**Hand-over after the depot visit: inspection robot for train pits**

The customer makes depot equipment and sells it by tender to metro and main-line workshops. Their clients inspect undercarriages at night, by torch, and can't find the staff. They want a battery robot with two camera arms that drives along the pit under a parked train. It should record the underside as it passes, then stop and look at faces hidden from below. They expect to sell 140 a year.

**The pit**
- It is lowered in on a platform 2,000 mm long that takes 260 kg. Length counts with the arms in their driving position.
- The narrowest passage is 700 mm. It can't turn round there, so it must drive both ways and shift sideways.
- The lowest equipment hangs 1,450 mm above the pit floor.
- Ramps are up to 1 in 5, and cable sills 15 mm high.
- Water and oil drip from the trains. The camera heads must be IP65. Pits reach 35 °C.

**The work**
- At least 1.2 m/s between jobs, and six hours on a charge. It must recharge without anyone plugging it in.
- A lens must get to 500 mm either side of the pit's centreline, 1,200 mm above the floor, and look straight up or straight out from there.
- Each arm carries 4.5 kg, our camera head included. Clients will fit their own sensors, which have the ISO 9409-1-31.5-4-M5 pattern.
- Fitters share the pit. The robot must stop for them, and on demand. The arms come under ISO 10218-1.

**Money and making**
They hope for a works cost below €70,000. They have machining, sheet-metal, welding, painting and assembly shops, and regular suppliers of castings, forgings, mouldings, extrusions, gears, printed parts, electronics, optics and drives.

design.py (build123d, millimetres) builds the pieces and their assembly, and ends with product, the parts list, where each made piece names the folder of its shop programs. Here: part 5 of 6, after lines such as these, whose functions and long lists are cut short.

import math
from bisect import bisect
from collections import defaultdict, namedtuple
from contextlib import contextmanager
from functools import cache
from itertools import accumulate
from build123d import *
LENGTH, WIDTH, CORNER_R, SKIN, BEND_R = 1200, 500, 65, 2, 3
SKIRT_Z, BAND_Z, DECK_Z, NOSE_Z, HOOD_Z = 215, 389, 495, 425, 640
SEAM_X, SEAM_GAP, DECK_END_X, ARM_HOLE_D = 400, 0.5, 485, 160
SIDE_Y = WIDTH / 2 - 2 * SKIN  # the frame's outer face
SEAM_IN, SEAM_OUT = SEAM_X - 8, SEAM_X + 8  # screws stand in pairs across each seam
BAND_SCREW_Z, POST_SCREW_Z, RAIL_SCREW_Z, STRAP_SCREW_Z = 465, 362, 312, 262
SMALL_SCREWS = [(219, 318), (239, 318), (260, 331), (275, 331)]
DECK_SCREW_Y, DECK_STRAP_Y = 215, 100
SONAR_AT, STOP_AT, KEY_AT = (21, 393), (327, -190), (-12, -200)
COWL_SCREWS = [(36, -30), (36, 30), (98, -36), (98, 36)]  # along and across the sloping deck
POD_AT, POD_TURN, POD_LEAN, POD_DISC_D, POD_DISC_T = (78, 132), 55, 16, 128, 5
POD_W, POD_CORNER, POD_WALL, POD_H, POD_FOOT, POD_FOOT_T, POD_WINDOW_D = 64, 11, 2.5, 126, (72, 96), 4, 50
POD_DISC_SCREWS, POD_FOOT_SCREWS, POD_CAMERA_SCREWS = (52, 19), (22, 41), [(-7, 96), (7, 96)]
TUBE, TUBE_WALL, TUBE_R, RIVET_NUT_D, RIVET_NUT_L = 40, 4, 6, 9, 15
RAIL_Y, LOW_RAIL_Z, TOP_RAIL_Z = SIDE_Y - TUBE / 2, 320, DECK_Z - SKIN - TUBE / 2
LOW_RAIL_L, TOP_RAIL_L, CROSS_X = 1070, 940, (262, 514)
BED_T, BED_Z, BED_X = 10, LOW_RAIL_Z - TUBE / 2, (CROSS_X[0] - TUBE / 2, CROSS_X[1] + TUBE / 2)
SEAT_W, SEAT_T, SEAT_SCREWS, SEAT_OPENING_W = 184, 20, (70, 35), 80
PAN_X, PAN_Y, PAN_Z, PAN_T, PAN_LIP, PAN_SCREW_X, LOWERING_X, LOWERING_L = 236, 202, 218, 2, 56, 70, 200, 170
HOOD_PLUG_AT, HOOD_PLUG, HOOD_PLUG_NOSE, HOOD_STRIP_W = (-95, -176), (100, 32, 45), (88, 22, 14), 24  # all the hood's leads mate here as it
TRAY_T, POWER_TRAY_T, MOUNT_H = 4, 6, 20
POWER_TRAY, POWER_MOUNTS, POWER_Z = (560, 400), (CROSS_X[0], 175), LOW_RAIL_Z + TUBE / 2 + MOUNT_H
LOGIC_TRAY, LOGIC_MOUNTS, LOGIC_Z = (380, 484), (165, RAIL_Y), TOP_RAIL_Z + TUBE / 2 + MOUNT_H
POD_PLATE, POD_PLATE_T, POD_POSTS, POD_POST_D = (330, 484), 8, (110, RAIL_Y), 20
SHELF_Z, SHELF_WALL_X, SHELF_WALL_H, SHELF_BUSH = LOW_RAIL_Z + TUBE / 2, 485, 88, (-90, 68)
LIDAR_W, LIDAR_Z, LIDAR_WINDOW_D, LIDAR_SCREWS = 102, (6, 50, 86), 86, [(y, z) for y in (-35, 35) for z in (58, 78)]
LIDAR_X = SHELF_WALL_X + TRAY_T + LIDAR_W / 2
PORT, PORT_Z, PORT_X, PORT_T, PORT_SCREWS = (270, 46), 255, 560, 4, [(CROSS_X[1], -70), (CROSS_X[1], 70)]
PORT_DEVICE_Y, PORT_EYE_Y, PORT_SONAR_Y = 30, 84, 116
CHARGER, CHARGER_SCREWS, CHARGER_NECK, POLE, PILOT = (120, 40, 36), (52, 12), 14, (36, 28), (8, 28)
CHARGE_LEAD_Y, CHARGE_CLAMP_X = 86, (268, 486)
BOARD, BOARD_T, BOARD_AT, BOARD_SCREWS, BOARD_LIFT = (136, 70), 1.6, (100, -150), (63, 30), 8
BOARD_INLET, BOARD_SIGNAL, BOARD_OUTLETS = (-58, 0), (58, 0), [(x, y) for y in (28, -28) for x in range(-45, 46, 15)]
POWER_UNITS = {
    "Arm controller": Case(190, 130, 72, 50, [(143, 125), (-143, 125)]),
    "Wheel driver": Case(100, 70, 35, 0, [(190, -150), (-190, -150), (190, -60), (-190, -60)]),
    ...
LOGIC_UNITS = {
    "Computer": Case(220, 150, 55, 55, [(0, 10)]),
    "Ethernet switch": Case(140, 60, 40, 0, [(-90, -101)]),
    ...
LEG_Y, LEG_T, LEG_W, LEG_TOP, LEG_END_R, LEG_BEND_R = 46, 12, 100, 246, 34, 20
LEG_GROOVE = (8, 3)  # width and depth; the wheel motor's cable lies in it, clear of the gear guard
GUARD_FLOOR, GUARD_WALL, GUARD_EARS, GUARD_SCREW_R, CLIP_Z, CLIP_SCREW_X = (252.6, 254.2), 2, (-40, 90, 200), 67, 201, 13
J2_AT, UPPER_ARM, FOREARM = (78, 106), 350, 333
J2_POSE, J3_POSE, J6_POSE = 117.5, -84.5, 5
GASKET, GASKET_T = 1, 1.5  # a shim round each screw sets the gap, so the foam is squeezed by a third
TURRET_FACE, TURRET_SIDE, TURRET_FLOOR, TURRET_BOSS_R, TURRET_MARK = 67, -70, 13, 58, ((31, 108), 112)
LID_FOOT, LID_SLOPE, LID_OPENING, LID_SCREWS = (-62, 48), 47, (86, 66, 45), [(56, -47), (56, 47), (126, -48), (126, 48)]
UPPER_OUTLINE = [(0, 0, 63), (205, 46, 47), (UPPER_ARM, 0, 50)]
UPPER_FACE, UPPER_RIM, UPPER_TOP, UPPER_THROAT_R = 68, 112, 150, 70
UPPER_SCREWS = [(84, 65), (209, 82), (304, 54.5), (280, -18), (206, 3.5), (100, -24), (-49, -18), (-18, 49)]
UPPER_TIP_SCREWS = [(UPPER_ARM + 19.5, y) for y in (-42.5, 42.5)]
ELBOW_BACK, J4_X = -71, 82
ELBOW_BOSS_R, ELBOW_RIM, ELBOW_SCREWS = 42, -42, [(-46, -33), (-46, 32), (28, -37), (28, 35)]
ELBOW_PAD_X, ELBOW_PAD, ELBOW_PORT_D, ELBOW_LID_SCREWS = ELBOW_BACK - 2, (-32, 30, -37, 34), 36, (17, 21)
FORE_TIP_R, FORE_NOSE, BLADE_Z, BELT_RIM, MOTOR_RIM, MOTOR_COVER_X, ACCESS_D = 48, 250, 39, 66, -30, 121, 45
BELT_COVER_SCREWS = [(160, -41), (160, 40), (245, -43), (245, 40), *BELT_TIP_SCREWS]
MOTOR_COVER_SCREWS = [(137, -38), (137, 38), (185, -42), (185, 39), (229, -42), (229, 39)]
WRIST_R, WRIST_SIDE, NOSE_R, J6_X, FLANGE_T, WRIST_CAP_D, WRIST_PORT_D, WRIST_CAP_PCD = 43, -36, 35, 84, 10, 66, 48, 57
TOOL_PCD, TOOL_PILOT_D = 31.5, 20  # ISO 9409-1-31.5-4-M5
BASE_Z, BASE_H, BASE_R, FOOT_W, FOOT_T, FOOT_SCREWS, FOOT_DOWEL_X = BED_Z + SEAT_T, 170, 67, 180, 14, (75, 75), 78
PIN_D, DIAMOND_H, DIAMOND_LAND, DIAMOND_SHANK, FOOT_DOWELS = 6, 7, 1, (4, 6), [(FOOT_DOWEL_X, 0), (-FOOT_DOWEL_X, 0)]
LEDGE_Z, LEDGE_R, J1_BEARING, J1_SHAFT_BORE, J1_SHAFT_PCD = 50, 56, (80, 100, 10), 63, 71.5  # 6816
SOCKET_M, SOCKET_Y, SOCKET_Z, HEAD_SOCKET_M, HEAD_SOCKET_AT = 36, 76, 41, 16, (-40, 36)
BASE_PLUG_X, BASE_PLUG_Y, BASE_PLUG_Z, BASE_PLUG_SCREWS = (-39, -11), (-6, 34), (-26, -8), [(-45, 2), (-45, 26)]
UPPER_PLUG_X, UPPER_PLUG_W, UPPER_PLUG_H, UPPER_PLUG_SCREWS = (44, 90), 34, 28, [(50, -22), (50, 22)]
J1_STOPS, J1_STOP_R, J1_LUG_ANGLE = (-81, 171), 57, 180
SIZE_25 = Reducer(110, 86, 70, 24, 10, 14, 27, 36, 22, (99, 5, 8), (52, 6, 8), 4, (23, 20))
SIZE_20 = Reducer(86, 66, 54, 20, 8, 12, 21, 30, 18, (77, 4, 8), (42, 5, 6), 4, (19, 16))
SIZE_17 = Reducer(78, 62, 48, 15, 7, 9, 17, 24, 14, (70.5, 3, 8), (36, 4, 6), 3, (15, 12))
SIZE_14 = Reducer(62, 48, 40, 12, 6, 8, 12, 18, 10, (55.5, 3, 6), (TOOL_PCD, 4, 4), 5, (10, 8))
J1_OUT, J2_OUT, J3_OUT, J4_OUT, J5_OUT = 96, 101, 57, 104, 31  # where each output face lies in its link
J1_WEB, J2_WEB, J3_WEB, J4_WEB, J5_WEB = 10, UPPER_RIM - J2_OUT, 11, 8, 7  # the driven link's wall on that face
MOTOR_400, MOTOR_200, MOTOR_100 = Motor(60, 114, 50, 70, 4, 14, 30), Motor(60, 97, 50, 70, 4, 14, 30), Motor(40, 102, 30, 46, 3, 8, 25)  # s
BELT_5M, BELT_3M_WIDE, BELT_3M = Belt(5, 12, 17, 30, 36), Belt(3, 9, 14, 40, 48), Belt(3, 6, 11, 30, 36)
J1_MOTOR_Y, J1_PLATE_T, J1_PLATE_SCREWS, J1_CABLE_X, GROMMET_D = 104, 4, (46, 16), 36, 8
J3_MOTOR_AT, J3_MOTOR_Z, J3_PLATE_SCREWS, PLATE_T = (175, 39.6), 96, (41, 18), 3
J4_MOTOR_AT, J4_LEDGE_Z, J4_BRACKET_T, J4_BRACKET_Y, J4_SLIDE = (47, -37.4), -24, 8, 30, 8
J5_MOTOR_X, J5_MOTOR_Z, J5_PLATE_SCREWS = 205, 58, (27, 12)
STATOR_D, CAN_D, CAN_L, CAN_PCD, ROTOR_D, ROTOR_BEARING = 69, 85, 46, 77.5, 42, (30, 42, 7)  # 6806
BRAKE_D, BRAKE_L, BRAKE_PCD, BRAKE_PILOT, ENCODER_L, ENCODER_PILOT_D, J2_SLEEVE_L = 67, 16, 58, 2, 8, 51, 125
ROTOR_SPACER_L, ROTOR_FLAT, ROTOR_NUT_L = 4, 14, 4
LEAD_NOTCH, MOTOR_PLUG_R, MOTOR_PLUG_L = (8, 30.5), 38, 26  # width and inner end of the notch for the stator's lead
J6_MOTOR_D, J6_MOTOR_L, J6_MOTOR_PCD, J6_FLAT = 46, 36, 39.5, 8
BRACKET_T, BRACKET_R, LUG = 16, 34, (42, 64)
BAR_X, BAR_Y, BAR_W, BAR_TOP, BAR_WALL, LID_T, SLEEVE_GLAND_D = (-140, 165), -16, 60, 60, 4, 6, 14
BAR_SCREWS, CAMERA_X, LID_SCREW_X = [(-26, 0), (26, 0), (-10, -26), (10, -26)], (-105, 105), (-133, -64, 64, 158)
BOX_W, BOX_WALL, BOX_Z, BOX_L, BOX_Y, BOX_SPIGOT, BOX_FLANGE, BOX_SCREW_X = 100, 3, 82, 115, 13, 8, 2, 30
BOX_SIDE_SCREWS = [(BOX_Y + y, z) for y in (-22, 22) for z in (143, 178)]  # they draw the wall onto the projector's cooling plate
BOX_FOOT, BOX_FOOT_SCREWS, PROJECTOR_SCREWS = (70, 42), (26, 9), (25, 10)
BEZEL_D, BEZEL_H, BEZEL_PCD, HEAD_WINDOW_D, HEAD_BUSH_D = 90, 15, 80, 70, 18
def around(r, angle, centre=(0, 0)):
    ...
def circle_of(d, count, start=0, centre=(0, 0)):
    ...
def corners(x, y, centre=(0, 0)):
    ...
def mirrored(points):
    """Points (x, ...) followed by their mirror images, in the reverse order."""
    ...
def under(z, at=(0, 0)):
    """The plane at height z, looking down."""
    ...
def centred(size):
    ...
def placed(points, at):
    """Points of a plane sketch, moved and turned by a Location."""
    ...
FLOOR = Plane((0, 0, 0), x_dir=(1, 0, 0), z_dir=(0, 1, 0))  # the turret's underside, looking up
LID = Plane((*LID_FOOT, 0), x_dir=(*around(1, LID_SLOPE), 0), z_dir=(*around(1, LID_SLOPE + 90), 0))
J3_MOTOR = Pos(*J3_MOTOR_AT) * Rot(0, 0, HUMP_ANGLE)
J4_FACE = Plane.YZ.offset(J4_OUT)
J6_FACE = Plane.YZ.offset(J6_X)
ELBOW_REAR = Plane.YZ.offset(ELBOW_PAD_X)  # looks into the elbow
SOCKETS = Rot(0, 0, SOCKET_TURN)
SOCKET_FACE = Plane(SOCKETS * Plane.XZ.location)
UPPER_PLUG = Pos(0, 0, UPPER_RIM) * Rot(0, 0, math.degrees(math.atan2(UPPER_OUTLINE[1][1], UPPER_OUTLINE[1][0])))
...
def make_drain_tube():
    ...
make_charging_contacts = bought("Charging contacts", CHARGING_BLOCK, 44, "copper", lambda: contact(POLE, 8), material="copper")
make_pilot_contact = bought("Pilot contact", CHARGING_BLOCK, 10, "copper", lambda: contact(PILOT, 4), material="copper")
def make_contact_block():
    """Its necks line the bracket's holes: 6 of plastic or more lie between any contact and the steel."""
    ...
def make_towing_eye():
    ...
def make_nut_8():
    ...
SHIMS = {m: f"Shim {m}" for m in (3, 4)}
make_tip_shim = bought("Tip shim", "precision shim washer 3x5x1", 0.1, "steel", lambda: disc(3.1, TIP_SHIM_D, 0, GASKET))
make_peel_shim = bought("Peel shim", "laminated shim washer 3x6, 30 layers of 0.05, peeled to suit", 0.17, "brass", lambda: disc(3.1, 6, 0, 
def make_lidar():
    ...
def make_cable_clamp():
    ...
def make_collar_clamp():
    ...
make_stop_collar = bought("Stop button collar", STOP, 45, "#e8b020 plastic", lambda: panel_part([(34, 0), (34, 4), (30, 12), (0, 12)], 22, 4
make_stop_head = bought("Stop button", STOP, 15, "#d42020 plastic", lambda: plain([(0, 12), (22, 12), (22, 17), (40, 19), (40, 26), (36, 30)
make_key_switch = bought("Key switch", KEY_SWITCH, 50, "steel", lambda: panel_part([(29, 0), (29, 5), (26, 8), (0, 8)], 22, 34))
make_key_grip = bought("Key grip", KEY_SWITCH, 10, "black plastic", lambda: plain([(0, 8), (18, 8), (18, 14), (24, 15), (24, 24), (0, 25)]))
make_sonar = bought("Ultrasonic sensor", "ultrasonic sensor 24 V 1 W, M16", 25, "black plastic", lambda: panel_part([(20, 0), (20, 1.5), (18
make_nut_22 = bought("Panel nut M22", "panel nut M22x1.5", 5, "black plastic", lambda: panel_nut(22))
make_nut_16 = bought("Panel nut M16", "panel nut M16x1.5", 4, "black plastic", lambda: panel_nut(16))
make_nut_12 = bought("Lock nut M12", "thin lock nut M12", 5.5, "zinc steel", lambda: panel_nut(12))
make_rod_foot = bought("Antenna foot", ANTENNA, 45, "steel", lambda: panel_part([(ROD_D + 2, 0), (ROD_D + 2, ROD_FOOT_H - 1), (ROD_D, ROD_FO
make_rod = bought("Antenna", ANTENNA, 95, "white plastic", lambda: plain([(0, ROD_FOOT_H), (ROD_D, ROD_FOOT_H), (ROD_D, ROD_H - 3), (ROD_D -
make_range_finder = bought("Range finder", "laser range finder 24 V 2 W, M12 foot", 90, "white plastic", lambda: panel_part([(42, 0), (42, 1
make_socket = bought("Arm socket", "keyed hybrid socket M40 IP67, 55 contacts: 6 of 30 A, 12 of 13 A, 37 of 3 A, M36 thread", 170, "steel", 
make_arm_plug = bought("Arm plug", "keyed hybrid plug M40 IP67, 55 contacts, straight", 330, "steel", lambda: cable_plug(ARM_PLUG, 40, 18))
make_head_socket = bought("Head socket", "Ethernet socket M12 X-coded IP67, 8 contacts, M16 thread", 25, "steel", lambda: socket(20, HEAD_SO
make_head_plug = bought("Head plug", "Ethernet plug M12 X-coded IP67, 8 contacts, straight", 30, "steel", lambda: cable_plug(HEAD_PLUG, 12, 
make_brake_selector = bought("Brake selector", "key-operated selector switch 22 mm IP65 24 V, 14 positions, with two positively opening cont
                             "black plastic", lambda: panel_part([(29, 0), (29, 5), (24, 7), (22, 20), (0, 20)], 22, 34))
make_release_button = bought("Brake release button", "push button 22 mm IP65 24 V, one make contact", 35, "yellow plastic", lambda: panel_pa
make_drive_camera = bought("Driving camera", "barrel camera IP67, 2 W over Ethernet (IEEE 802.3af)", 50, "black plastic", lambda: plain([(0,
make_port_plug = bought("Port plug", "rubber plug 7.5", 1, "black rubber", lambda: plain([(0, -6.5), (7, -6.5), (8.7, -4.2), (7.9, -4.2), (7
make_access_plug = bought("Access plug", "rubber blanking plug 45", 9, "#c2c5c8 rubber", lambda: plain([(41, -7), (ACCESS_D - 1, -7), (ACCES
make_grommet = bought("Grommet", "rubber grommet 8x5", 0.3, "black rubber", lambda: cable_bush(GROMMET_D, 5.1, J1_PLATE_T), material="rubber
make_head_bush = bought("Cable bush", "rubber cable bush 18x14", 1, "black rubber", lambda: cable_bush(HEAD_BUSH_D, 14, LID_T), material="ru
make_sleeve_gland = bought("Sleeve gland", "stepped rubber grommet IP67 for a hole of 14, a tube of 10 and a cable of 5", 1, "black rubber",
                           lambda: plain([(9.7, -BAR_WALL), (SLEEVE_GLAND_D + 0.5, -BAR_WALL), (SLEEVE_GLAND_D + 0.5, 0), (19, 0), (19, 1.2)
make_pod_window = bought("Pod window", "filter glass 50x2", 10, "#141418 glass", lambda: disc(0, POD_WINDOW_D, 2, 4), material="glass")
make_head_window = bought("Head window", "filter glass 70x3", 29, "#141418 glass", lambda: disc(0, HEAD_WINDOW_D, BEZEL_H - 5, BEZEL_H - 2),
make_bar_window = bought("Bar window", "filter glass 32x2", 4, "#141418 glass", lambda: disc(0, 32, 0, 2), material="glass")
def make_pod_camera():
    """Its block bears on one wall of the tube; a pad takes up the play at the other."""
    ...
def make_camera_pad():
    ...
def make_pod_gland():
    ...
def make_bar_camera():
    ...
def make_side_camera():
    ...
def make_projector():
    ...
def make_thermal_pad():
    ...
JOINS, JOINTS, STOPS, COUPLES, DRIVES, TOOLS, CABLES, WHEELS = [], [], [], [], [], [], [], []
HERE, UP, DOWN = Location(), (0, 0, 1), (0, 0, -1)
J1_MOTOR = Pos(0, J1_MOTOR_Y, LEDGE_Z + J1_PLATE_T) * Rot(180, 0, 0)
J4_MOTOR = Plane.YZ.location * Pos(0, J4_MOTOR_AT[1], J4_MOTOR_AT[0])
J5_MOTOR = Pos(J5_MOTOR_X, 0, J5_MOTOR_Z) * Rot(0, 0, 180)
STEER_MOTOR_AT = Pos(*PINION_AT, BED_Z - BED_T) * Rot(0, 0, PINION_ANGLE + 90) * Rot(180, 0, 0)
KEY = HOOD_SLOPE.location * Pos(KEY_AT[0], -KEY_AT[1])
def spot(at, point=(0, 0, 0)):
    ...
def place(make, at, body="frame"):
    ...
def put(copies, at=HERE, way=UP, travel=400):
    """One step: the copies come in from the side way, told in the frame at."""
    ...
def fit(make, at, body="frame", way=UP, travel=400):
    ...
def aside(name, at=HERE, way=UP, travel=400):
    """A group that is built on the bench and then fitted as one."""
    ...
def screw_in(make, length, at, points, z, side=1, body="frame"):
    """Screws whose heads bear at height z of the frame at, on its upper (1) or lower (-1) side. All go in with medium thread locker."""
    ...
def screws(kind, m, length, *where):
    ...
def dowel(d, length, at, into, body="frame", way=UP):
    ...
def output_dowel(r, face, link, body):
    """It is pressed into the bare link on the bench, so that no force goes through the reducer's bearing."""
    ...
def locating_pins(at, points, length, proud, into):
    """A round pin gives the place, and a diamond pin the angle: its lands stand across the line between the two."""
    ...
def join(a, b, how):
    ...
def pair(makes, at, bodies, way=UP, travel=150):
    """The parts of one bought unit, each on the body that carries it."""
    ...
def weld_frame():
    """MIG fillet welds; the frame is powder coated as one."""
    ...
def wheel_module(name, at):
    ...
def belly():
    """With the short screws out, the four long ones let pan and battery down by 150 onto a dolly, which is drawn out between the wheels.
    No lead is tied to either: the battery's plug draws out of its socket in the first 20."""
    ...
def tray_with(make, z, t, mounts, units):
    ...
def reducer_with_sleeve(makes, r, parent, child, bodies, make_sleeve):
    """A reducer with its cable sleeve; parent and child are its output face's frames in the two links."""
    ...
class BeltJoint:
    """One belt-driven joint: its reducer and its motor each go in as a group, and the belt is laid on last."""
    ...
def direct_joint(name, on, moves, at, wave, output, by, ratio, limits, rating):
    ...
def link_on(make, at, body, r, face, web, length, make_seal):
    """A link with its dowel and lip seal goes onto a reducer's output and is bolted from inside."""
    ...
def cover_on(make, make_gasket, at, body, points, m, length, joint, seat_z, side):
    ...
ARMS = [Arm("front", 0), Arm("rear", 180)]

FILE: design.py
def arm_base(arm):
    at, turret = arm.base, arm.bodies[0]
    seat_at, face, motor = at * Pos(0, 0, -SEAT_T), at * Pos(0, 0, J1_OUT), at * Pos(0, J1_MOTOR_Y, LEDGE_Z)
    arm_seat = fit(make_arm_seat, seat_at)
    screws(SUNK, 8, 30, seat_at, corners(*SEAT_SCREWS), SEAT_T)
    locating_pins(at, FOOT_DOWELS, 30, 10, arm_seat)
    j1 = BeltJoint(f"{arm.name} J1", "frame", turret, SIZE_25, BELT_5M, face, face, at * J1_MOTOR)
    with aside(f"{arm.name} base"):
        base = fit(make_base, at)
        j1.reducer((make_j1_case, make_j1_output, make_j1_wave), make_j1_sleeve, make_j1_driven, DOWN, 20)
        join(pair((make_6816_outer, make_6816_inner), at * Pos(0, 0, BASE_H - 8 - J1_BEARING[2]), ("frame", turret))[0], base, "press")
        join(fit(make_j1_seal, at * Pos(0, 0, BASE_H - 7)), base, "press")
        with aside(f"{arm.name} J1 shaft", travel=150):
            shaft = fit(make_j1_shaft, face, turret)
            output_dowel(SIZE_25, face, shaft, turret)
            join(fit(make_wear_sleeve, at * Pos(0, 0, BASE_H - 7.5), turret, UP, 30), shaft, "press")
        screws(CAP, 6, 20, face, output_bolts(SIZE_25), J1_WEB, 1, turret)
        for p in J1_SHAFT_DOWELS:
            dowel(4, 16, face * Pos(*p, J1_SHAFT_L - 8), shaft, turret)
        arm.stop_screws = screws(CAP, 6, 12, at, J1_STOP_SCREWS, BASE_H)
        j1.motor_on(MOTOR_400, (make_motor_400, make_rotor_400), make_j1_motor_plate, motor, J1_PLATE_T, 10, make_j1_driver, DOWN)
        screws(CAP, 4, 10, motor, corners(*J1_PLATE_SCREWS), J1_PLATE_T)
        join(fit(make_grommet, motor * Pos(J1_CABLE_X, 0, J1_PLATE_T), travel=15), j1.plate, "press")
        j1.close(make_j1_belt, 100, J1_STOPS, (65, 160, 250))  # 1.27 Nm x 1.2 x 100 x 0.75 gives 114
        screws(CAP, 4, 12, motor * Plane.XZ.location, [(0, -14)], -LEDGE_R - 12.7, -1)
        with aside(f"{arm.name} collar", travel=200):  # its lip shuts the gap round the turret from below
            collar = fit(make_deck_collar, deck := at * Pos(0, 0, DECK_Z - SKIN - BASE_Z))
            join(fit(make_collar_clamp, deck, way=DOWN, travel=30), collar, "clamp")
            join(fit(make_drain_tube, deck, way=(-1, 0, 0), travel=30), collar, "press")
        join(collar, base, "clamp")
        sockets = [at * SOCKET_FACE.location * Pos(*p, SOCKET_Y) for p in ((0, SOCKET_Z), HEAD_SOCKET_AT)]
        for make, socket_at in zip((make_socket, make_head_socket), sockets):
            fit(make, socket_at, travel=60)
    screws(CAP, 10, 30, at, corners(*FOOT_SCREWS), FOOT_T)
    for make, socket_at in zip((make_arm_plug, make_head_plug), sockets):
        fit(make, socket_at, way=[(0, 0, 20), (0, 200, 0)])
    fit(make_base_plug, at, way=DOWN, travel=60)
    screws(BUTTON, 3, 8, at, BASE_PLUG_SCREWS, -SEAT_T - 3, -1)
    fit(make_hatch, hatch := seat_at * Pos(0, 0, -BED_T - SKIN), way=DOWN, travel=40)
    screws(BUTTON, 4, 8, hatch, HATCH_SCREWS, 0, -1)


def shoulder(arm):
    turret, upper = arm.bodies[:2]
    name, face, child, r = f"{arm.name} J2", arm.turret * Pos(*J2_AT, J2_OUT), arm.upper * Pos(0, 0, J2_OUT), SIZE_25
    rotor = f"{name} rotor"
    with aside(f"{turret} with lug"):
        housing = fit(make_turret, arm.turret, turret)
        (lug,) = screws(CAP, 6, 12, arm.turret * FLOOR.location, [J1_LUG], 0, -1, turret)
    STOPS.extend({"joint": f"{arm.name} J1", "at": end, "between": [lug, screw]} for end, screw in zip(J1_STOPS, arm.stop_screws))
    screws(CAP, 4, 25, arm.turret * FLOOR.location, J1_SHAFT_SCREWS, TURRET_FLOOR, 1, turret)
    join(fit(make_harness_seal, arm.turret * FLOOR.location, turret, UP, 30), housing, "press")
    with aside(f"{name} drive", face, UP, 200):
        _, output, wave = reducer_with_sleeve((make_j2_case, make_j2_output, make_j2_wave), r, face, child, (turret, upper, rotor), make_j2_sleeve)
        fit(make_o_ring, face * Pos(0, 0, CAN_Z - 1.9), turret, DOWN, 100)
        shaft = fit(make_j2_rotor_shaft, face, rotor, DOWN, 100)
        join(shaft, wave, "glue")
        magnets = fit(make_magnets, face, rotor, DOWN, 100)
        join(magnets, shaft, "glue")
        with aside(f"{name} stator", face, DOWN, 100):
            can = fit(make_j2_motor_can, face, turret)
            outer, inner = pair((make_6806_outer, make_6806_inner), face * Pos(0, 0, CAN_FLOOR - ROTOR_BEARING[2]), (turret, rotor), UP, 60)
            stator = fit(make_stator, face, turret, UP, 60)
            join(outer, can, "press")
            join(stator, can, "glue")
        join(inner, shaft, "press")
        screws(CAP, 4, 55, face, circle_of(CAN_PCD, 4, 45), CAN_RIM, -1, turret)
        fit(make_motor_plug, face, turret, DOWN, 60)
        screws(BUTTON, 3, 8, face, MOTOR_PLUG_SCREWS, CAN_RIM - 2, -1, turret)
        for z, makes in ((BRAKE_HUB_Z, (make_brake, make_brake_disc)), (ENCODER_RING_Z, (make_encoder, make_encoder_ring))):
            fit(make_j2_spacer, face * Pos(0, 0, z + ROTOR_SPACER_L), rotor, DOWN, 60)
            pair(makes, face, (turret, rotor), DOWN, 60)
        screws(CAP, 3, 30, face, circle_of(BRAKE_PCD, 3, 90), BRAKE_END - 7, -1, turret)
        fit(make_rotor_nut, face, rotor, DOWN, 30)
    screws(CAP, 5, 20, face, case_bolts(r), -r.front, 1, turret)
    cover_on(make_turret_cover, make_turret_gasket, arm.turret * LID.location, turret, LID_SCREWS, 4, 10, 0, GASKET + 3, 1)
    link_on(make_upper_arm, arm.upper, upper, r, child, J2_WEB, 20, make_j2_seal)
    # 65 degrees back from upright and 170 forward; 1.27 Nm x 120 x 0.75 gives 114, and the reducer bears 140 on average
    direct_joint(name, turret, upper, face, wave, output, (stator, magnets), 120, (-80 - J2_POSE, 155 - J2_POSE), (114, 200, 220))


def upper_arm(arm):
    upper, elbow = arm.bodies[1:3]
    motor = arm.upper * J3_MOTOR * Pos(0, 0, J3_MOTOR_Z)
    j3 = BeltJoint(f"{arm.name} J3", upper, elbow, SIZE_20, BELT_3M_WIDE, arm.upper * under(J3_OUT, (UPPER_ARM, 0)).location, arm.elbow * under(J3_OUT).location, motor)
    j3.reducer((make_j3_case, make_j3_output, make_j3_wave), make_j3_sleeve, make_j3_driven, DOWN, 16)
    j3.motor_on(MOTOR_200, (make_motor_200, make_rotor_200), make_j3_motor_plate, motor, PLATE_T, 8, make_j3_driver, UP)
    screws(BUTTON, 4, 10, motor, corners(*J3_PLATE_SCREWS), PLATE_T, 1, upper)
    j3.close(make_j3_belt, 100, (-155 - J3_POSE, 120 - J3_POSE), (57, 100, 250), sense=-1)  # 0.64 Nm x 1.2 x 100 x 0.75; the reducer bears 64 on average
    fit(make_upper_plug, arm.upper * UPPER_PLUG, upper, UP, 60)
    screws(BUTTON, 3, 10, arm.upper * UPPER_PLUG, UPPER_PLUG_SCREWS, 3, 1, upper)
    put([place(make_tip_shim, arm.upper * Pos(*p, UPPER_RIM), upper) for p in UPPER_TIP_SCREWS], arm.upper, UP, 20)
    cover = cover_on(make_upper_arm_cover, make_upper_arm_gasket, arm.upper, upper, UPPER_SCREWS, 4, 25, UPPER_RIM, UPPER_RIM + 17, 1)
    screws(CAP, 3, 14, arm.upper, UPPER_TIP_SCREWS, UPPER_RIM + 7, 1, upper)
    for x in (0, UPPER_ARM):
        join(fit(make_port_plug, arm.upper * Pos(x, 0, UPPER_TOP), upper, UP, 20), cover, "snap")
    link_on(make_elbow, arm.elbow, elbow, SIZE_20, j3.child, J3_WEB, 20, make_j3_seal)

def elbow_and_forearm(arm):
    elbow, forearm, wrist = arm.bodies[2:5]
    reducer_17, motor_100, at = (make_j45_case, make_j45_output, make_j45_wave), (make_motor_100, make_rotor_100), arm.elbow
    face, motor = at * J4_FACE.location, at * J4_MOTOR
    j4 = BeltJoint(f"{arm.name} J4", elbow, forearm, SIZE_17, BELT_3M, face, face, motor * Rot(0, 0, 90))
    j4.reducer(reducer_17, make_hollow_shaft, make_j45_driven, UP, 14)
    ears = [(J4_MOTOR_AT[0] + J4_BRACKET_T / 2, y) for y in centred(2 * J4_BRACKET_Y)]
    # The belt hangs on the reducer's pulley as that goes in; the motor's pulley slides into it endwise, and the shims draw it taut
    j4.motor_on(MOTOR_100, motor_100, make_j4_motor_bracket, motor, J4_BRACKET_T, 14, make_j45_driver, [(0, 0, -J4_SLIDE), (-150, 0, 0)])
    put([place(make_peel_shim, at * Pos(*p, J4_LEDGE_Z - GASKET), elbow) for p in ears], at, [(-J4_SLIDE, 0, 0), (0, 0, -60)])
    screws(CAP, 3, 14, at, ears, J4_LEDGE_Z - GASKET - 8, -1, elbow)
    j4.close(make_j4_belt, 80, (-185, 185), (22, 43, 320))  # 0.32 Nm x 1.2 x 80 x 0.75 gives 23, as at J5
    cover_on(make_elbow_cover, make_elbow_gasket, at, elbow, ELBOW_SCREWS, 3, 12, ELBOW_RIM, ELBOW_RIM - 5, -1)
    fit(make_elbow_lid, rear := at * ELBOW_REAR.location, elbow, DOWN, 30)
    screws(SUNK, 3, 8, rear, corners(*ELBOW_LID_SCREWS), -PLATE_T, -1, elbow)
    link = link_on(make_forearm, at, forearm, SIZE_17, face, J4_WEB, 16, make_j45_seal)
    join(fit(make_access_plug, at * Plane.YZ.offset(FORE_NOSE).location, forearm, UP, 30), link, "snap")
    motor = at * J5_MOTOR
    j5 = BeltJoint(f"{arm.name} J5", forearm, wrist, SIZE_17, BELT_3M, at * under(J5_OUT, (FOREARM, 0)).location, arm.wrist * under(J5_OUT).location, motor)
    j5.reducer(reducer_17, make_hollow_shaft, make_j45_driven, DOWN, 12)
    j5.motor_on(MOTOR_100, motor_100, make_j5_motor_plate, motor, PLATE_T, 8, make_j45_driver, UP)
    screws(BUTTON, 3, 8, motor, corners(*J5_PLATE_SCREWS), PLATE_T, 1, forearm)
    j5.close(make_j5_belt, 80, (-120, 120), (22, 43, 320), sense=-1)
    cover_on(make_belt_cover, make_belt_cover_gasket, at, forearm, BELT_COVER_SCREWS, 3, 14, BELT_RIM, BELT_RIM + 7, 1)
    cover_on(make_motor_cover, make_motor_cover_gasket, at, forearm, MOTOR_COVER_SCREWS, 3, 12, MOTOR_RIM, MOTOR_RIM - 5, -1)
    link_on(make_wrist, arm.wrist, wrist, SIZE_17, j5.child, J5_WEB, 16, make_j45_seal)


def wrist_end(arm):
    wrist, head = arm.bodies[4:]
    name, face, child, r = f"{arm.name} J6", arm.wrist * J6_FACE.location, arm.head * Pos(0, 0, -FLANGE_T), SIZE_14
    with aside(f"{name} drive", face, UP, 150):
        _, output, wave = reducer_with_sleeve((make_j6_case, make_j6_output, make_j6_wave), r, face, child, (wrist, head, f"{name} rotor"), make_j6_sleeve)
        motor = pair((make_j6_motor, make_j6_rotor), face, (wrist, f"{name} rotor"), DOWN, 60)
        join(motor[1], wave, "glue")  # retaining compound
        screws(CAP, 3, 30, face, circle_of(J6_MOTOR_PCD, 4, 45), J6_MOTOR_Z - 27, -1, wrist)
    screws(CAP, 3, 12, face, case_bolts(r), -r.front, 1, wrist)
    cap = arm.wrist * under(WRIST_SIDE).location
    fit(make_wrist_cap, cap, wrist, UP, 40)
    screws(SUNK, 3, 8, cap, circle_of(WRIST_CAP_PCD, 3, 60), 2.5, 1, wrist)
    screws(BUTTON, 4, 6, cap, [(0, 0)], 5, 1, wrist)
    flange = link_on(make_tool_flange, child, head, r, child, FLANGE_T - 5, 12, make_j6_seal)
    direct_joint(name, wrist, head, face, wave, output, motor, 80, (J6_POSE - 180, J6_POSE + 180), (8, 23, 420))  # 0.16 Nm x 80 x 0.7 gives 9
    TOOLS.append({"on": flange, "at": spot(arm.head), "payload_kg": 4.5})


def camera_head(arm):
    at, head = arm.head, arm.bodies[5]
    floor, bezel_at = BRACKET_T + BAR_WALL, arm.head * Pos(0, BOX_Y, BOX_Z + BOX_L)
    fit(make_flange_seal, at, head, UP, 60)
    with aside(f"{arm.name} head bracket", at, UP, 60):
        bracket = fit(make_head_bracket, at, head)
        join(fit(make_bracket_tube, at, head, UP, 40), bracket, "glue")
        dowel(SIZE_14.dowel, 14, at * Pos(*dowel_at(SIZE_14)[0], -4), bracket, head, DOWN)
    screws(CAP, 5, 16, at, circle_of(TOOL_PCD, 4, 45), BRACKET_T - 8, 1, head)
    with aside(f"{arm.name} camera bar", at, UP, 100):
        bar = fit(make_camera_bar, at, head)
        put([place(make_bar_camera, at * Pos(x, BAR_Y, floor), head) for x in CAMERA_X], at, UP, 60)
        screw_in(make_sealing_3x8, 8, at, CAMERA_SCREWS, BRACKET_T, -1, head)
        fit(make_side_camera, at * Plane.YZ.location * Pos(*LENS_AT, BAR_X[1]), head, UP, 40)
    screw_in(make_sealing_4x12, 12, at, BAR_SCREWS, floor, 1, head)
    join(fit(make_sleeve_gland, at * Pos(0, 0, floor), head, UP, 60), bar, "press")
    fit(make_bar_gasket, at, head, UP, 60)
    put([place(SHIMS[3], at * Pos(*p, BAR_RIM), head) for p in BAR_LID_SCREWS], at, UP, 20)
    with aside(f"{arm.name} projector box", at, UP, 100):
        back = fit(make_box_back, at, head)
        join(fit(make_head_bush, at * Pos(0, BAR_Y, BOX_FLOOR), head, UP, 20), back, "press")
        projector = fit(make_projector, at, head, UP, 60)
        join(fit(make_thermal_pad, at, head, (-1, 0, 0), 20), projector, "glue")
        screw_in(make_sealing_4x20, 20, at, PROJECTOR_AT, BOX_BACK_Z, -1, head)
        lid = fit(make_bar_lid, at, head, DOWN, 60)
        join(lid, back, "glue")  # sealant, as under the box's front and the bezel
        screws(CAP, 4, 14, at, corners(*BOX_FOOT_SCREWS, (0, BAR_Y)), BAR_TOP, -1, head)
        join(fit(make_head_bush, at * under(BAR_TOP, (0, BAR_Y)).location, head, UP, 20), lid, "press")
        for window in put([place(make_bar_window, at * Pos(x, BAR_Y, LID_Z), head) for x in CAMERA_X], at, UP, 30):
            join(window, lid, "glue")
        fit(make_box_gasket, at, head, UP, 150)
        with aside(f"{arm.name} box with front", at, UP, 150):
            box = fit(make_box, at, head)
            with aside(f"{arm.name} bezel", at, UP, 60):
                front = fit(make_box_front, at, head)
                bezel = fit(make_bezel, bezel_at, head, UP, 40)
                join(bezel, front, "glue")
                screws(CAP, 3, 16, at, circle_of(BEZEL_PCD, 4, 0, (0, BOX_Y)), BOX_FRONT_Z, -1, head)
                join(fit(make_head_window, bezel_at, head, UP, 30), bezel, "glue")
            join(front, box, "glue")
        for side in (-1, 1):
            screw_in(make_sealing_3x8, 8, at * SIDE.location, BOX_SCREWS[0] + BOX_SCREWS[1], -BOX_Y + side * BOX_W / 2, side, head)
        screw_in(make_sealing_3x8, 8, at * Plane.YZ.location, BOX_SIDE_SCREWS, -BOX_W / 2, -1, head)
    screws(CAP, 3, 14, at, BAR_LID_SCREWS, LID_Z, 1, head)


def through_panel(make, at, t, make_nut):
    name = fit(make, at, travel=60)
    fit(make_nut, at * Pos(0, 0, -t), way=DOWN, travel=50)
    return name


def side_panel(name, end):
    side = end * SIDE.location
    with aside(f"{name} side panel", side, UP, 100):
        fit(make_side_skirt, end)
        fit(make_side_band, end, way=(0, -1, 0), travel=30)
        for at in mirrored([SONAR_AT]):
            through_panel(make_sonar, side * Pos(*at, WIDTH / 2), 2 * SKIN, make_nut_16)
        put([place(make_seam_strap, side * Pos(x, STRAP_SCREW_Z, SIDE_Y)) for x in centred(2 * SEAM_X)], side, DOWN, 30)
        screws(BUTTON, 4, 6, side, mirrored([(SEAM_IN, STRAP_SCREW_Z)]), SKIRT_Y[1])
    screws(BUTTON, 4, 8, side, BAND_SCREWS, WIDTH / 2)
    screws(BUTTON, 3, 8, side, mirrored(SMALL_SCREWS), WIDTH / 2)


def hood():
    """With both arms stretched outward, by their drives or by hand with the brake release, it lifts off in one, pods and all, and lays the computer tray open.
    All its leads end in one plug, which draws out of its socket as the hood rises."""
    with aside("hood"):
        top = fit(make_hood, HERE)
        for turn in (0, 180):
            join(fit(make_hood_side, Rot(0, 0, turn), way=(0, -1, 0), travel=30), top, "weld")  # TIG, dressed flush
        for face, ys in RIBS:
            fit(make_hood_rib, face.offset(-SKIN).location, way=DOWN, travel=60)
            screws(BUTTON, 4, 6, face.location, [(0, y) for y in ys], 0)
        for at in corners(*STOP_AT):
            pair((make_stop_collar, make_stop_head), Pos(*at, DECK_Z), ("frame", "frame"), UP, 60)
            fit(make_nut_22, Pos(*at, DECK_Z - SKIN), way=DOWN, travel=50)
        pair((make_key_switch, make_key_grip), KEY, ("frame", "frame"), UP, 60)
        fit(make_nut_22, KEY * Pos(0, 0, -SKIN), way=DOWN, travel=50)
        put([place(make_seam_strap, Pos(*at, DECK_Z - SKIN)) for at in corners(SEAM_X, DECK_STRAP_Y)], way=DOWN, travel=30)
        screws(BUTTON, 4, 6, HERE, corners(SEAM_IN, DECK_STRAP_Y), DECK_Z)
        fit(make_pod_plate, Pos(0, 0, POD_PLATE_Z), way=DOWN, travel=250)
        fit(make_hood_plug, Pos(*HOOD_PLUG_AT, POD_PLATE_Z), way=DOWN, travel=150)
        screws(BUTTON, 4, 10, HERE, unit_screws(UNITS["Hood socket"], HOOD_PLUG_AT), POD_PLATE_Z - 3, -1)
        for k, at in enumerate(POD_PLACES):
            pod(f"pod {k + 1}", Pos(0, 0, HOOD_Z) * at)
        fit(make_range_finder, Pos(*MAST_AT[1], HOOD_Z), travel=40)
        for at in MAST_AT[::2]:
            join(*pair((make_rod_foot, make_rod), Pos(*at, HOOD_Z), ("frame", "frame"), UP, 40), "glue")  # bonded by its maker
        put([place(make_nut_12, Pos(*at, POD_PLATE_Z)) for at in MAST_AT], way=DOWN, travel=20)
    screws(BUTTON, 6, 20, HERE, corners(*POD_POSTS), HOOD_Z)
    screws(BUTTON, 4, 6, HERE, corners(SEAM_IN, DECK_SCREW_Y), DECK_Z)


def end_port(name, end):
    face = end * PORT_FACE.location
    with aside(f"{name} end bracket", end, DOWN, 150):
        fit(make_end_bracket, end)
        put([place(make_towing_eye, face * Pos(*at)) for at in PORT_EYES], face, UP, 30)
        put([place(make_nut_8, face * under(-PORT_T, at).location) for at in PORT_EYES], face, DOWN, 20)
        for at in PORT_SONARS:
            through_panel(make_sonar, face * Pos(*at), PORT_T, make_nut_16)
        if name == "front":
            for make, at in zip((make_brake_selector, make_release_button), PORT_DEVICES):
                through_panel(make, face * Pos(*at), PORT_T, make_nut_22)
        else:
            put([place(make_contact_block, face), place(make_pilot_contact, face), *(place(make_charging_contacts, face * Pos(*at)) for at in PORT_DEVICES)], face, UP, 60)
            screws(BUTTON, 4, 14, face, corners(*CHARGER_SCREWS), -PORT_T, -1)
    screws(CAP, 8, 12, end, PORT_SCREWS, BED_Z - BED_T - PORT_T, -1)
    for at in CHARGE_CLAMPS:
        fit(make_cable_clamp, end * at, travel=30)
        screws(BUTTON, 4, 10, end * at, [(CLIP_SCREW_X, 0)], 3)


def end_panels(name, end):
    shelf, side = end * Pos(0, 0, SHELF_Z), end * SIDE.location
    with aside(f"{name} lidar", end, (1, 0, 0), 150):
        wall = fit(make_lidar_shelf, shelf)
        join(fit(make_head_bush, shelf * Plane.YZ.location * Pos(*SHELF_BUSH, SHELF_WALL_X + TRAY_T), travel=20), wall, "press")
        fit(make_lidar, shelf * Pos(LIDAR_X, 0), way=(1, 0, 0), travel=120)
        screws(CAP, 5, 12, shelf * Plane.YZ.location, LIDAR_SCREWS, SHELF_WALL_X, -1)
    screws(BUTTON, 6, 20, shelf, [(CROSS_X[1], y) for y in centred(2 * POWER_MOUNTS[1])], TRAY_T)
    with aside(f"{name} end panel", end, (1, 0, 0), 300):
        skirt = fit(make_end_skirt, end)
        join(fit(make_end_band, end, way=(1, 0, 0), travel=250), skirt, "glue")  # foam tape
    for way in (-1, 1):
        screws(BUTTON, 4, 6, side, END_SCREWS, way * SKIRT_Y[1], way)
        screws(BUTTON, 4, 8, side, [(SEAM_OUT, BAND_SCREW_Z)], way * WIDTH / 2, way)
    with aside(f"{name} end deck", end, UP, 100):
        slope = end * SLOPE.location
        fit(make_end_deck, end)
        cowl = put([place(make_nose_cowl, end)], slope, UP, 100)[0]
        put([place(make_tapping_screw, slope * Pos(*at, -SKIN) * Rot(180, 0, 0)) for at in COWL_SCREWS], slope, DOWN, 30)
        join(fit(make_drive_camera, end * COWL_EYE.location, travel=50), cowl, "glue")
    screws(BUTTON, 4, 6, end, [(SEAM_OUT, y) for half in (DECK_SCREW_Y, DECK_STRAP_Y) for y in (-half, half)], DECK_Z)


def pod_stand():
    foot = TOP_RAIL_Z + TUBE / 2
    screws(GRUB, 6, 25, HERE, corners(*POD_POSTS), foot + 10)
    put([place(make_pod_post, Pos(*at, foot)) for at in corners(*POD_POSTS)], travel=60)


def pod(name, at):
    foot = at * Pos(0, 0, POD_DISC_T)
    tube_at = foot * Pos(0, 0, POD_FOOT_T) * Rot(0, POD_LEAN, 0)
    fit(make_pod_disc, at)
    screws(BUTTON, 4, 14, at, corners(*POD_DISC_SCREWS), POD_DISC_T)
    fit(make_pod_gland, foot, travel=30)
    with aside(name, tube_at, UP, 200):
        plate = fit(make_pod_foot, foot)
        shell = fit(make_pod_tube, tube_at, travel=30)
        join(shell, plate, "weld")
        cap = fit(make_pod_cap, tube_at * Pos(0, 0, POD_H), travel=30)
        join(cap, shell, "glue")
        join(fit(make_pod_window, tube_at * Pos(0, 0, POD_H), travel=30), cap, "glue")
        with aside(f"{name} camera", tube_at, DOWN, 150):
            camera = fit(make_pod_camera, tube_at)
            join(fit(make_camera_pad, tube_at, way=(0, 1, 0), travel=20), camera, "glue")
        for side in (1, -1):
            screws(BUTTON, 3, 8, tube_at * SIDE.location, POD_CAMERA_SCREWS, side * POD_W / 2, side)
    screws(BUTTON, 4, 8, foot, corners(*POD_FOOT_SCREWS), POD_FOOT_T)


MODULE_NAMES = ["front right", "rear right", "rear left", "front left"]


def lay_out():
    weld_frame()
    for name, at in zip(MODULE_NAMES, MODULES):
        wheel_module(name, at)
    belly()
    for arm in ARMS:
        arm_base(arm)
    tray_with(make_power_tray, POWER_Z, POWER_TRAY_T, POWER_MOUNTS, POWER_UNITS)
    tray_with(make_computer_tray, LOGIC_Z, TRAY_T, LOGIC_MOUNTS, LOGIC_UNITS)
    pod_stand()
    for name, arm in zip(("right", "left"), ARMS):
        side_panel(name, arm.end)
    hood()
    for arm in ARMS:
        end_port(arm.name, arm.end)
        end_panels(arm.name, arm.end)
    for arm in ARMS:
        for stage in (shoulder, upper_arm, elbow_and_forearm, wrist_end, camera_head):
            stage(arm)


# ======== Cables

RED, BLACK_LEAD, ORANGE, GREEN, GREY_LEAD = "red rubber", "black rubber", "orange rubber", "green rubber", "grey rubber"
ARM_CABLE_D, RISER_X = 5, 204  # the cables between the trays rise past both ends of the upper one
TAKEN = defaultdict(int)


def run(at, *points, body="frame"):
    """Corners of a cable's way, told in the frame at."""
    return [(body, Vector(spot(at, p))) for p in points]


def cable(d, finish, way):
    """A cable along straight runs, bent to 3.2 diameters at each corner."""
    through, ways = [], [(b - a).normalized() for (_, a), (_, b) in zip(way, way[1:])]
    for (body, point), before, after in zip(way, ways[:1] + ways, ways + ways[-1:]):
        back = 3.2 * d * math.tan(math.radians(before.get_angle(after)) / 2)
        ends = [(point - before * back, before), (point + after * back, after)] if back > 0.2 else [(point, after)]
        through += [[body, [round(v, 2) for v in at], [round(v, 4) for v in direction]] for at, direction in ends]
    CABLES.append({"d": d, "finish": finish, "through": through})


def socket_of(at, square, length, lead=17):
    """The last two points of a cable that plugs into a servo motor."""
    z = -0.82 * length - 6
    return [spot(at, (square / 2 - 1 + lead, 0, z)), spot(at, (square / 2 - 1, 0, z))]

def wire_arm(arm):
    """One sleeved bundle of PTFE wires to each motor and one to the head, from the base's sockets through the hollow shafts.
    The harness parts at a plug under J1 and at one on the shoulder; its free end is passed through a new belt there."""
    turret, upper, elbow, forearm, wrist, head = arm.bodies
    on = {body: lambda *points, at=at, body=body: run(at, *points, body=body)
          for body, at in zip(("frame", *arm.bodies), (arm.base, arm.turret, arm.upper, arm.elbow, arm.elbow, arm.wrist, arm.head))}
    pad, shoulder_plug, inner_end = arm.base * SOCKETS, arm.upper * UPPER_PLUG, 11 - SOCKET_Y

    def through_j1(k, column, layer, socket=None):
        """One cable from a socket to the base's plug, and the start of the next: round a loop under the base, and up through the sleeve and the seal."""
        (d, (x, y)), u, z = J1_WAYS[k], BASE_PLUG_X[0] + 5 + 6 * column, BASE_PLUG_Z[0] + 5 + 8 * layer
        across, high = socket or (6 * column - 9, SOCKET_Z - 4 + 7 * layer)
        bend, drop = inner_end + 19 + 6 * layer, -46 + 8 * layer
        cable(d, GREEN if socket else ORANGE if d == ARM_CABLE_D else GREY_LEAD,
              run(pad, (across, inner_end, high), (across, bend, high)) + on["frame"](*[(u, drop, 10)] * bool(socket), (u, drop, z), (u, BASE_PLUG_Y[0], z)))
        return (on["frame"]((u, BASE_PLUG_Y[1], z), (u, 36 - u, z), (16 - u, 36 - u, z), (x, y, z), (x, y, 20))
                + on[turret]((x, -60, -y), (2 * x, -12, -2 * y), (2 * x, 34, -2 * y)))

    def through_j2(way, finish, x, y, row):
        """On through the shoulder to the upper arm's plug, and the start of the next cable."""
        u, v, z = J2_AT[0] + x, J2_AT[1] + y, UPPER_PLUG_H - 6
        ends = around(math.hypot(x, y), math.degrees(math.atan2(y, x)) - J2_POSE)
        cable(ARM_CABLE_D, finish, way + on[turret]((u - 40, v - 36, -43 - (x + y) / 2), (u, v, -43 - (x + y) / 2), (u, v, -20))
              + on[upper]((*ends, UPPER_RIM), (*ends, UPPER_RIM + z)) + run(shoulder_plug, (UPPER_PLUG_X[0], row, z), body=upper))
        return run(shoulder_plug, (UPPER_PLUG_X[1], row, z), body=upper)

    def through_j3(x, y):
        ends = around(math.hypot(x, y), math.degrees(math.atan2(y, x)) - J3_POSE)
        return on[upper]((UPPER_OUTLINE[1][0], UPPER_OUTLINE[1][1] + 1.5 * y, 134 + x), (UPPER_ARM + x, y, 134 + x), (UPPER_ARM + x, y, 112)) + on[elbow]((*ends, J3_OUT - J3_WEB - 15))

    def through_j4(y, z):
        """A loop in the back of the elbow gives the slack for the forearm's twist."""
        x = -40 + 2 * z
        return on[elbow]((x, 1.5 * y + 18, J3_OUT - J3_WEB - 15), (x, y, z), (J4_X - 28, y, z)) + on[forearm]((J4_OUT + J4_WEB + 4, y, z))

    def through_j5(y):
        return on[forearm]((156, y, 2), (156, y, 62), (176, y, 86), (215, y, 92.5), (FOREARM, y, 92.5), (FOREARM, y, 72)) + on[wrist]((0, y, J5_OUT - J5_WEB - 4))

    j2, j3 = circle_of(11, 5), circle_of(8, 4, 45)
    to_turret = [through_j1(0, 0, 0), through_j1(1, 1, 1), through_j1(2, 3, 1), through_j1(3, 3, 0), through_j1(4, 2, 0), through_j1(5, 0, 1, HEAD_SOCKET_AT)]
    to_upper = [through_j2(way, finish, *at, row) for way, finish, at, row in zip(to_turret[1:], [ORANGE] * 4 + [GREEN], j2, (-6, -12, 0, 12, 6))]
    to_elbow = [way + through_j3(*at) for way, at in zip(to_upper[1:], j3)]
    to_forearm = [way + through_j4(*at) for way, at in zip(to_elbow[1:], ((0, -3), (2.6, 1.6), (-2.6, 1.6)))]
    (x, y), rim = J2_AT, J2_OUT + CAN_RIM
    j1_socket = socket_of(J1_MOTOR, MOTOR_400.square, MOTOR_400.length)
    ways = [
        run(pad, (15, inner_end, SOCKET_Z - 2), (15, inner_end + 17, SOCKET_Z - 2))
        + on["frame"]((J1_CABLE_X, -35, 14), (J1_CABLE_X, J1_MOTOR_Y, 14), (J1_CABLE_X, J1_MOTOR_Y, 75), (j1_socket[0][0], J1_MOTOR_Y, 115), *j1_socket),
        to_turret[0] + on[turret]((22, 72, -40), (x - MOTOR_PLUG_R, y, -40), (x - MOTOR_PLUG_R, y, rim - MOTOR_PLUG_L)),
        on[turret]((x - MOTOR_PLUG_R, y, rim), (x - LEAD_NOTCH[1] - 1, y, J2_OUT + CAN_FLOOR)),  # the stator's own lead
        to_upper[0] + run(arm.upper * J3_MOTOR, (-60, -10, 132), (60, 14, 130), (60, 14, 85), (58, 0, 50), body=upper)
        + run(arm.upper, *socket_of(J3_MOTOR * Pos(0, 0, J3_MOTOR_Z), MOTOR_200.square, MOTOR_200.length, 29), body=upper),
        to_elbow[0] + on[elbow]((-6, -28, 10), (-42, -33, -1), *socket_of(J4_MOTOR * Rot(0, 0, 90), MOTOR_100.square, MOTOR_100.length)),
        to_forearm[0] + on[forearm]((135, 0, -3), *socket_of(J5_MOTOR, MOTOR_100.square, MOTOR_100.length)),
        to_forearm[1] + through_j5(2.6) + on[wrist]((0, 2.6, -15), (J6_X + J6_MOTOR_Z - J6_MOTOR_L, 2.6, -15)),
    ]
    for way in ways:
        cable(ARM_CABLE_D, ORANGE, way)
    for way, z, r in ((through_j1(6, 1, 0), CAN_END - BRAKE_L / 2, 33.5), (through_j1(7, 2, 1), BRAKE_END - 4, 33)):  # the shoulder's brake and encoder, plugged in under the turret's cover
        cable(3, GREY_LEAD, way + on[turret](*((*at, J2_OUT + z) for at in ((8, 100), around(55, 150, J2_AT), around(r, 150, J2_AT)))))
    hub_y, hub_z, y = BOX_Y - 16, BOX_FLOOR + 22, BAR_Y
    cable(ARM_CABLE_D, GREEN, to_forearm[2] + through_j5(-2.6) + on[wrist]((0, 0, 0), (20, 0, 0)) + on[head]((0, 0, 0), (0, 0, 29), (0, y - 3.5, 53), (0, y - 3.5, hub_z + 10), (0, hub_y, hub_z + 10)))
    down = lambda x, y, z: [(x, hub_y, hub_z), (x, y, hub_z), (x, y, z)]
    for side, x in zip((-1, 1), CAMERA_X):
        cable(3, GREEN, on[head](*down(4.2 * side, y + 1, 32), (x - 14.5 * side, y + 1, 32)))
    cable(3, GREEN, on[head](*down(0, y + 3.4, 50), (75, y + 3.4, 50), (90, y + 16, 50), (118, y + 16, 50), (135, *LENS_AT), (BAR_X[1] - 12, *LENS_AT)))


def terminal(name, k=0, pitch=4.2):
    """The next free terminal on a unit's strip; they are taken from the middle outward."""
    unit, n = UNITS[name], TAKEN[name, k]
    TAKEN[name, k] += 1
    x, y = unit.places[k]
    return x + (n + 1) // 2 * (-1) ** n * pitch, y, (POWER_Z + POWER_TRAY_T if name in POWER_UNITS else LOGIC_Z + TRAY_T) + unit.height + TERMINAL_H


def on_board(at):
    return BOARD_AT[0] + at[0], BOARD_AT[1] + at[1], LOGIC_Z + TRAY_T + BOARD_LIFT + BOARD_T


def lane(low):
    """The height at which the next cable crosses over the lower or the upper tray."""
    TAKEN[low] += 1
    return (467 + TAKEN[low] % 4 * 6) if low else (594 + TAKEN[low] % 4 * 3)


def link(d, finish, a, b):
    """From a to b, over the trays; an end is a terminal, or the points by which the cable leaves a part."""
    a, b = ([end] if isinstance(end, tuple) else end for end in (a, b))
    heights = {low: lane(low) for low in {end[-1][2] < LOGIC_Z for end in (a, b)}}
    a, b = ([*end, (*end[-1][:2], heights[end[-1][2] < LOGIC_Z])] for end in (a, b))
    if len(heights) == 2:
        side = math.copysign(RISER_X, a[-1][0] + b[-1][0])
        y = next(y for y in range(-130, 200, 7) if not TAKEN[side, y] and all(math.dist((side, y), end[-1][:2]) > 7 * d for end in (a, b)))
        TAKEN[side, y] += 1
        a += [(side, y, a[-1][2]), (side, y, b[-1][2])]
    cable(d, finish, run(HERE, *a, *b[::-1]))


def from_hood(d, finish, way, *ends):
    """A lead of the hood, which comes up to the pod plate at the last point of its way, and runs along it to the nearest face of the hood's plug. From the socket it goes on to its ends."""
    (length, width, _), z = HOOD_PLUG, POD_PLATE_Z - (12 if d == 5 else 20)
    x, y = (at - middle for at, middle in zip(way[-1], HOOD_PLUG_AT))
    side = math.copysign(1, x) * (y < abs(x) / 2)
    n = TAKEN["Hood plug", side]
    TAKEN["Hood plug", side] += 1
    along = (n + 1) // 2 * (-1) ** n * 6
    (face,) = placed([(side * length / 2, along) if side else (along, width / 2)], Pos(*HOOD_PLUG_AT))
    cable(d, finish, run(HERE, *way[:-1], (*way[-1], z), (*face, z)))
    for end in ends:
        link(d, finish, terminal("Hood socket", pitch=5.2), end)


def from_port(end, y, depth, lane_y):
    """A lead from a part on an end bracket, back along the clamps under the bed plate."""
    x, z = PORT_X - depth, BED_Z - BED_T - 10
    return [spot(end, p) for p in ((x, y, PORT_Z), (min(x - 16, 524), y, PORT_Z), (CHARGE_CLAMP_X[1] + 22, lane_y, z - 4), (CHARGE_CLAMP_X[1] + 6, lane_y, z), (CHARGE_CLAMP_X[0] - 8, lane_y, z))]


def port_to_trays(end, y, depth, lane_y):
    """The same lead, on over the pan's lip and up beside the power tray."""
    side, x, z = math.copysign(1, y), 120 + abs(lane_y), BED_Z - BED_T - 10
    up = ((PAN_X - 5, lane_y, z), (PAN_X - 5, side * 160, z), (x, side * 194, z + 12), (x, side * 196, 338), (x, side * 212, 358), (x, side * 212, 380), (x, side * 198, 410))
    return from_port(end, y, depth, lane_y) + [spot(end, p) for p in up]


def wire_power():
    battery = lambda: terminal("Battery socket", pitch=8)
    link(8, RED, battery(), terminal("Main fuse", pitch=14))
    link(8, BLACK_LEAD, battery(), terminal("Busbar"))
    link(4, GREEN, battery(), terminal("Computer"))  # charge, current and temperature
    link(8, RED, terminal("Main fuse", pitch=14), terminal("Contactor", 0, 10))
    link(8, RED, terminal("Contactor", 0, 10), terminal("Contactor", 1, 10))
    link(8, RED, terminal("Contactor", 1, 10), terminal("Fuse block"))
    link(4, RED, terminal("Contactor", 0, 10), terminal("Precharge fuse"))
    link(4, RED, terminal("Precharge fuse"), terminal("Precharge unit"))
    link(4, RED, terminal("Precharge unit"), terminal("Contactor", 1, 10))
    for k in (0, 1):
        link(4, GREY_LEAD, terminal("Contactor", k, 10), terminal("Safety controller"))
    link(4, GREY_LEAD, terminal("Precharge unit"), terminal("Safety controller"))
    for name in ("Arm controller", "Wheel driver"):
        for k in range(len(UNITS[name].places)):
            link(5, RED, terminal("Fuse block"), terminal(name, k))
            link(5, BLACK_LEAD, terminal("Busbar"), terminal(name, k))
    from_hood(4, GREY_LEAD, [spot(KEY, (0, 0, -34)), spot(KEY, (0, 0, -50)), (135, -190)], battery())
    link(6, RED, terminal("Main fuse", pitch=14), terminal("Control fuse", pitch=8))
    link(4, RED, terminal("Control fuse", pitch=8), terminal("Converter 24 V"))
    link(4, RED, terminal("Converter 24 V"), terminal("Converter 12 V"))
    link(4, BLACK_LEAD, terminal("Busbar"), terminal("Converter 24 V"))
    link(4, BLACK_LEAD, terminal("Converter 24 V"), terminal("Converter 12 V"))
    for d, finish, y, lane_y in ((6, RED, PORT_DEVICE_Y, CHARGE_LEAD_Y), (6, BLACK_LEAD, -PORT_DEVICE_Y, -CHARGE_LEAD_Y), (3, GREY_LEAD, 0, CHARGE_LEAD_Y + 8)):
        link(d, finish, port_to_trays(ARMS[1].end, y, PORT_T, lane_y), battery())
    for finish, k in ((RED, 0), (BLACK_LEAD, 1)):
        link(4, finish, terminal("Converter 24 V"), on_board((BOARD_INLET[0], 3.6 - 7.2 * k)))
        link(4, finish, terminal("Converter 12 V"), terminal("Computer"))


def wire_wheels():
    for k, name, at in zip((0, 1, 3, 2), MODULE_NAMES, MODULES):
        x, y, _ = spot(at)
        back, groove, aisle = LEG_Y + LEG_T + 10, LEG_TOP - LEG_GROOVE[1] + 3.1, math.copysign(CROSS_X[0] + 14, x)
        motor = socket_of(AXLE.location * Rot(0, 0, 90) * Pos(0, 0, WHEEL_MOTOR_Z), 60, WHEEL_MOTOR_L, 30)
        plug, high, turn = terminal("Wheel driver", k), 429, y * (1.08 if x * y > 0 else 0.9)  # round the steering motor, or the arm's cable
        across = [(aisle, turn, high), (aisle, plug[1], high)] if abs(turn - plug[1]) > 40 else []
        cable(6, ORANGE, run(at, *motor[::-1], (0, back, motor[0][2]), (0, back, groove), (0, 0, groove), body=f"{name} fork")
              + run(HERE, (x, y, BED_Z + 10), (x, y, high), *across, (*plug[:2], high), plug))
        steering = socket_of(at * STEER_MOTOR_AT * Pos(0, 0, -STEER_GEARBOX_L), 40, STEER_MOTOR_L)[::-1]
        plug = terminal("Wheel driver", k)
        cable(5, ORANGE, run(HERE, *steering, *((*at, steering[-1][2]) for at in ((aisle, 0.6 * y), plug[:2])), plug))
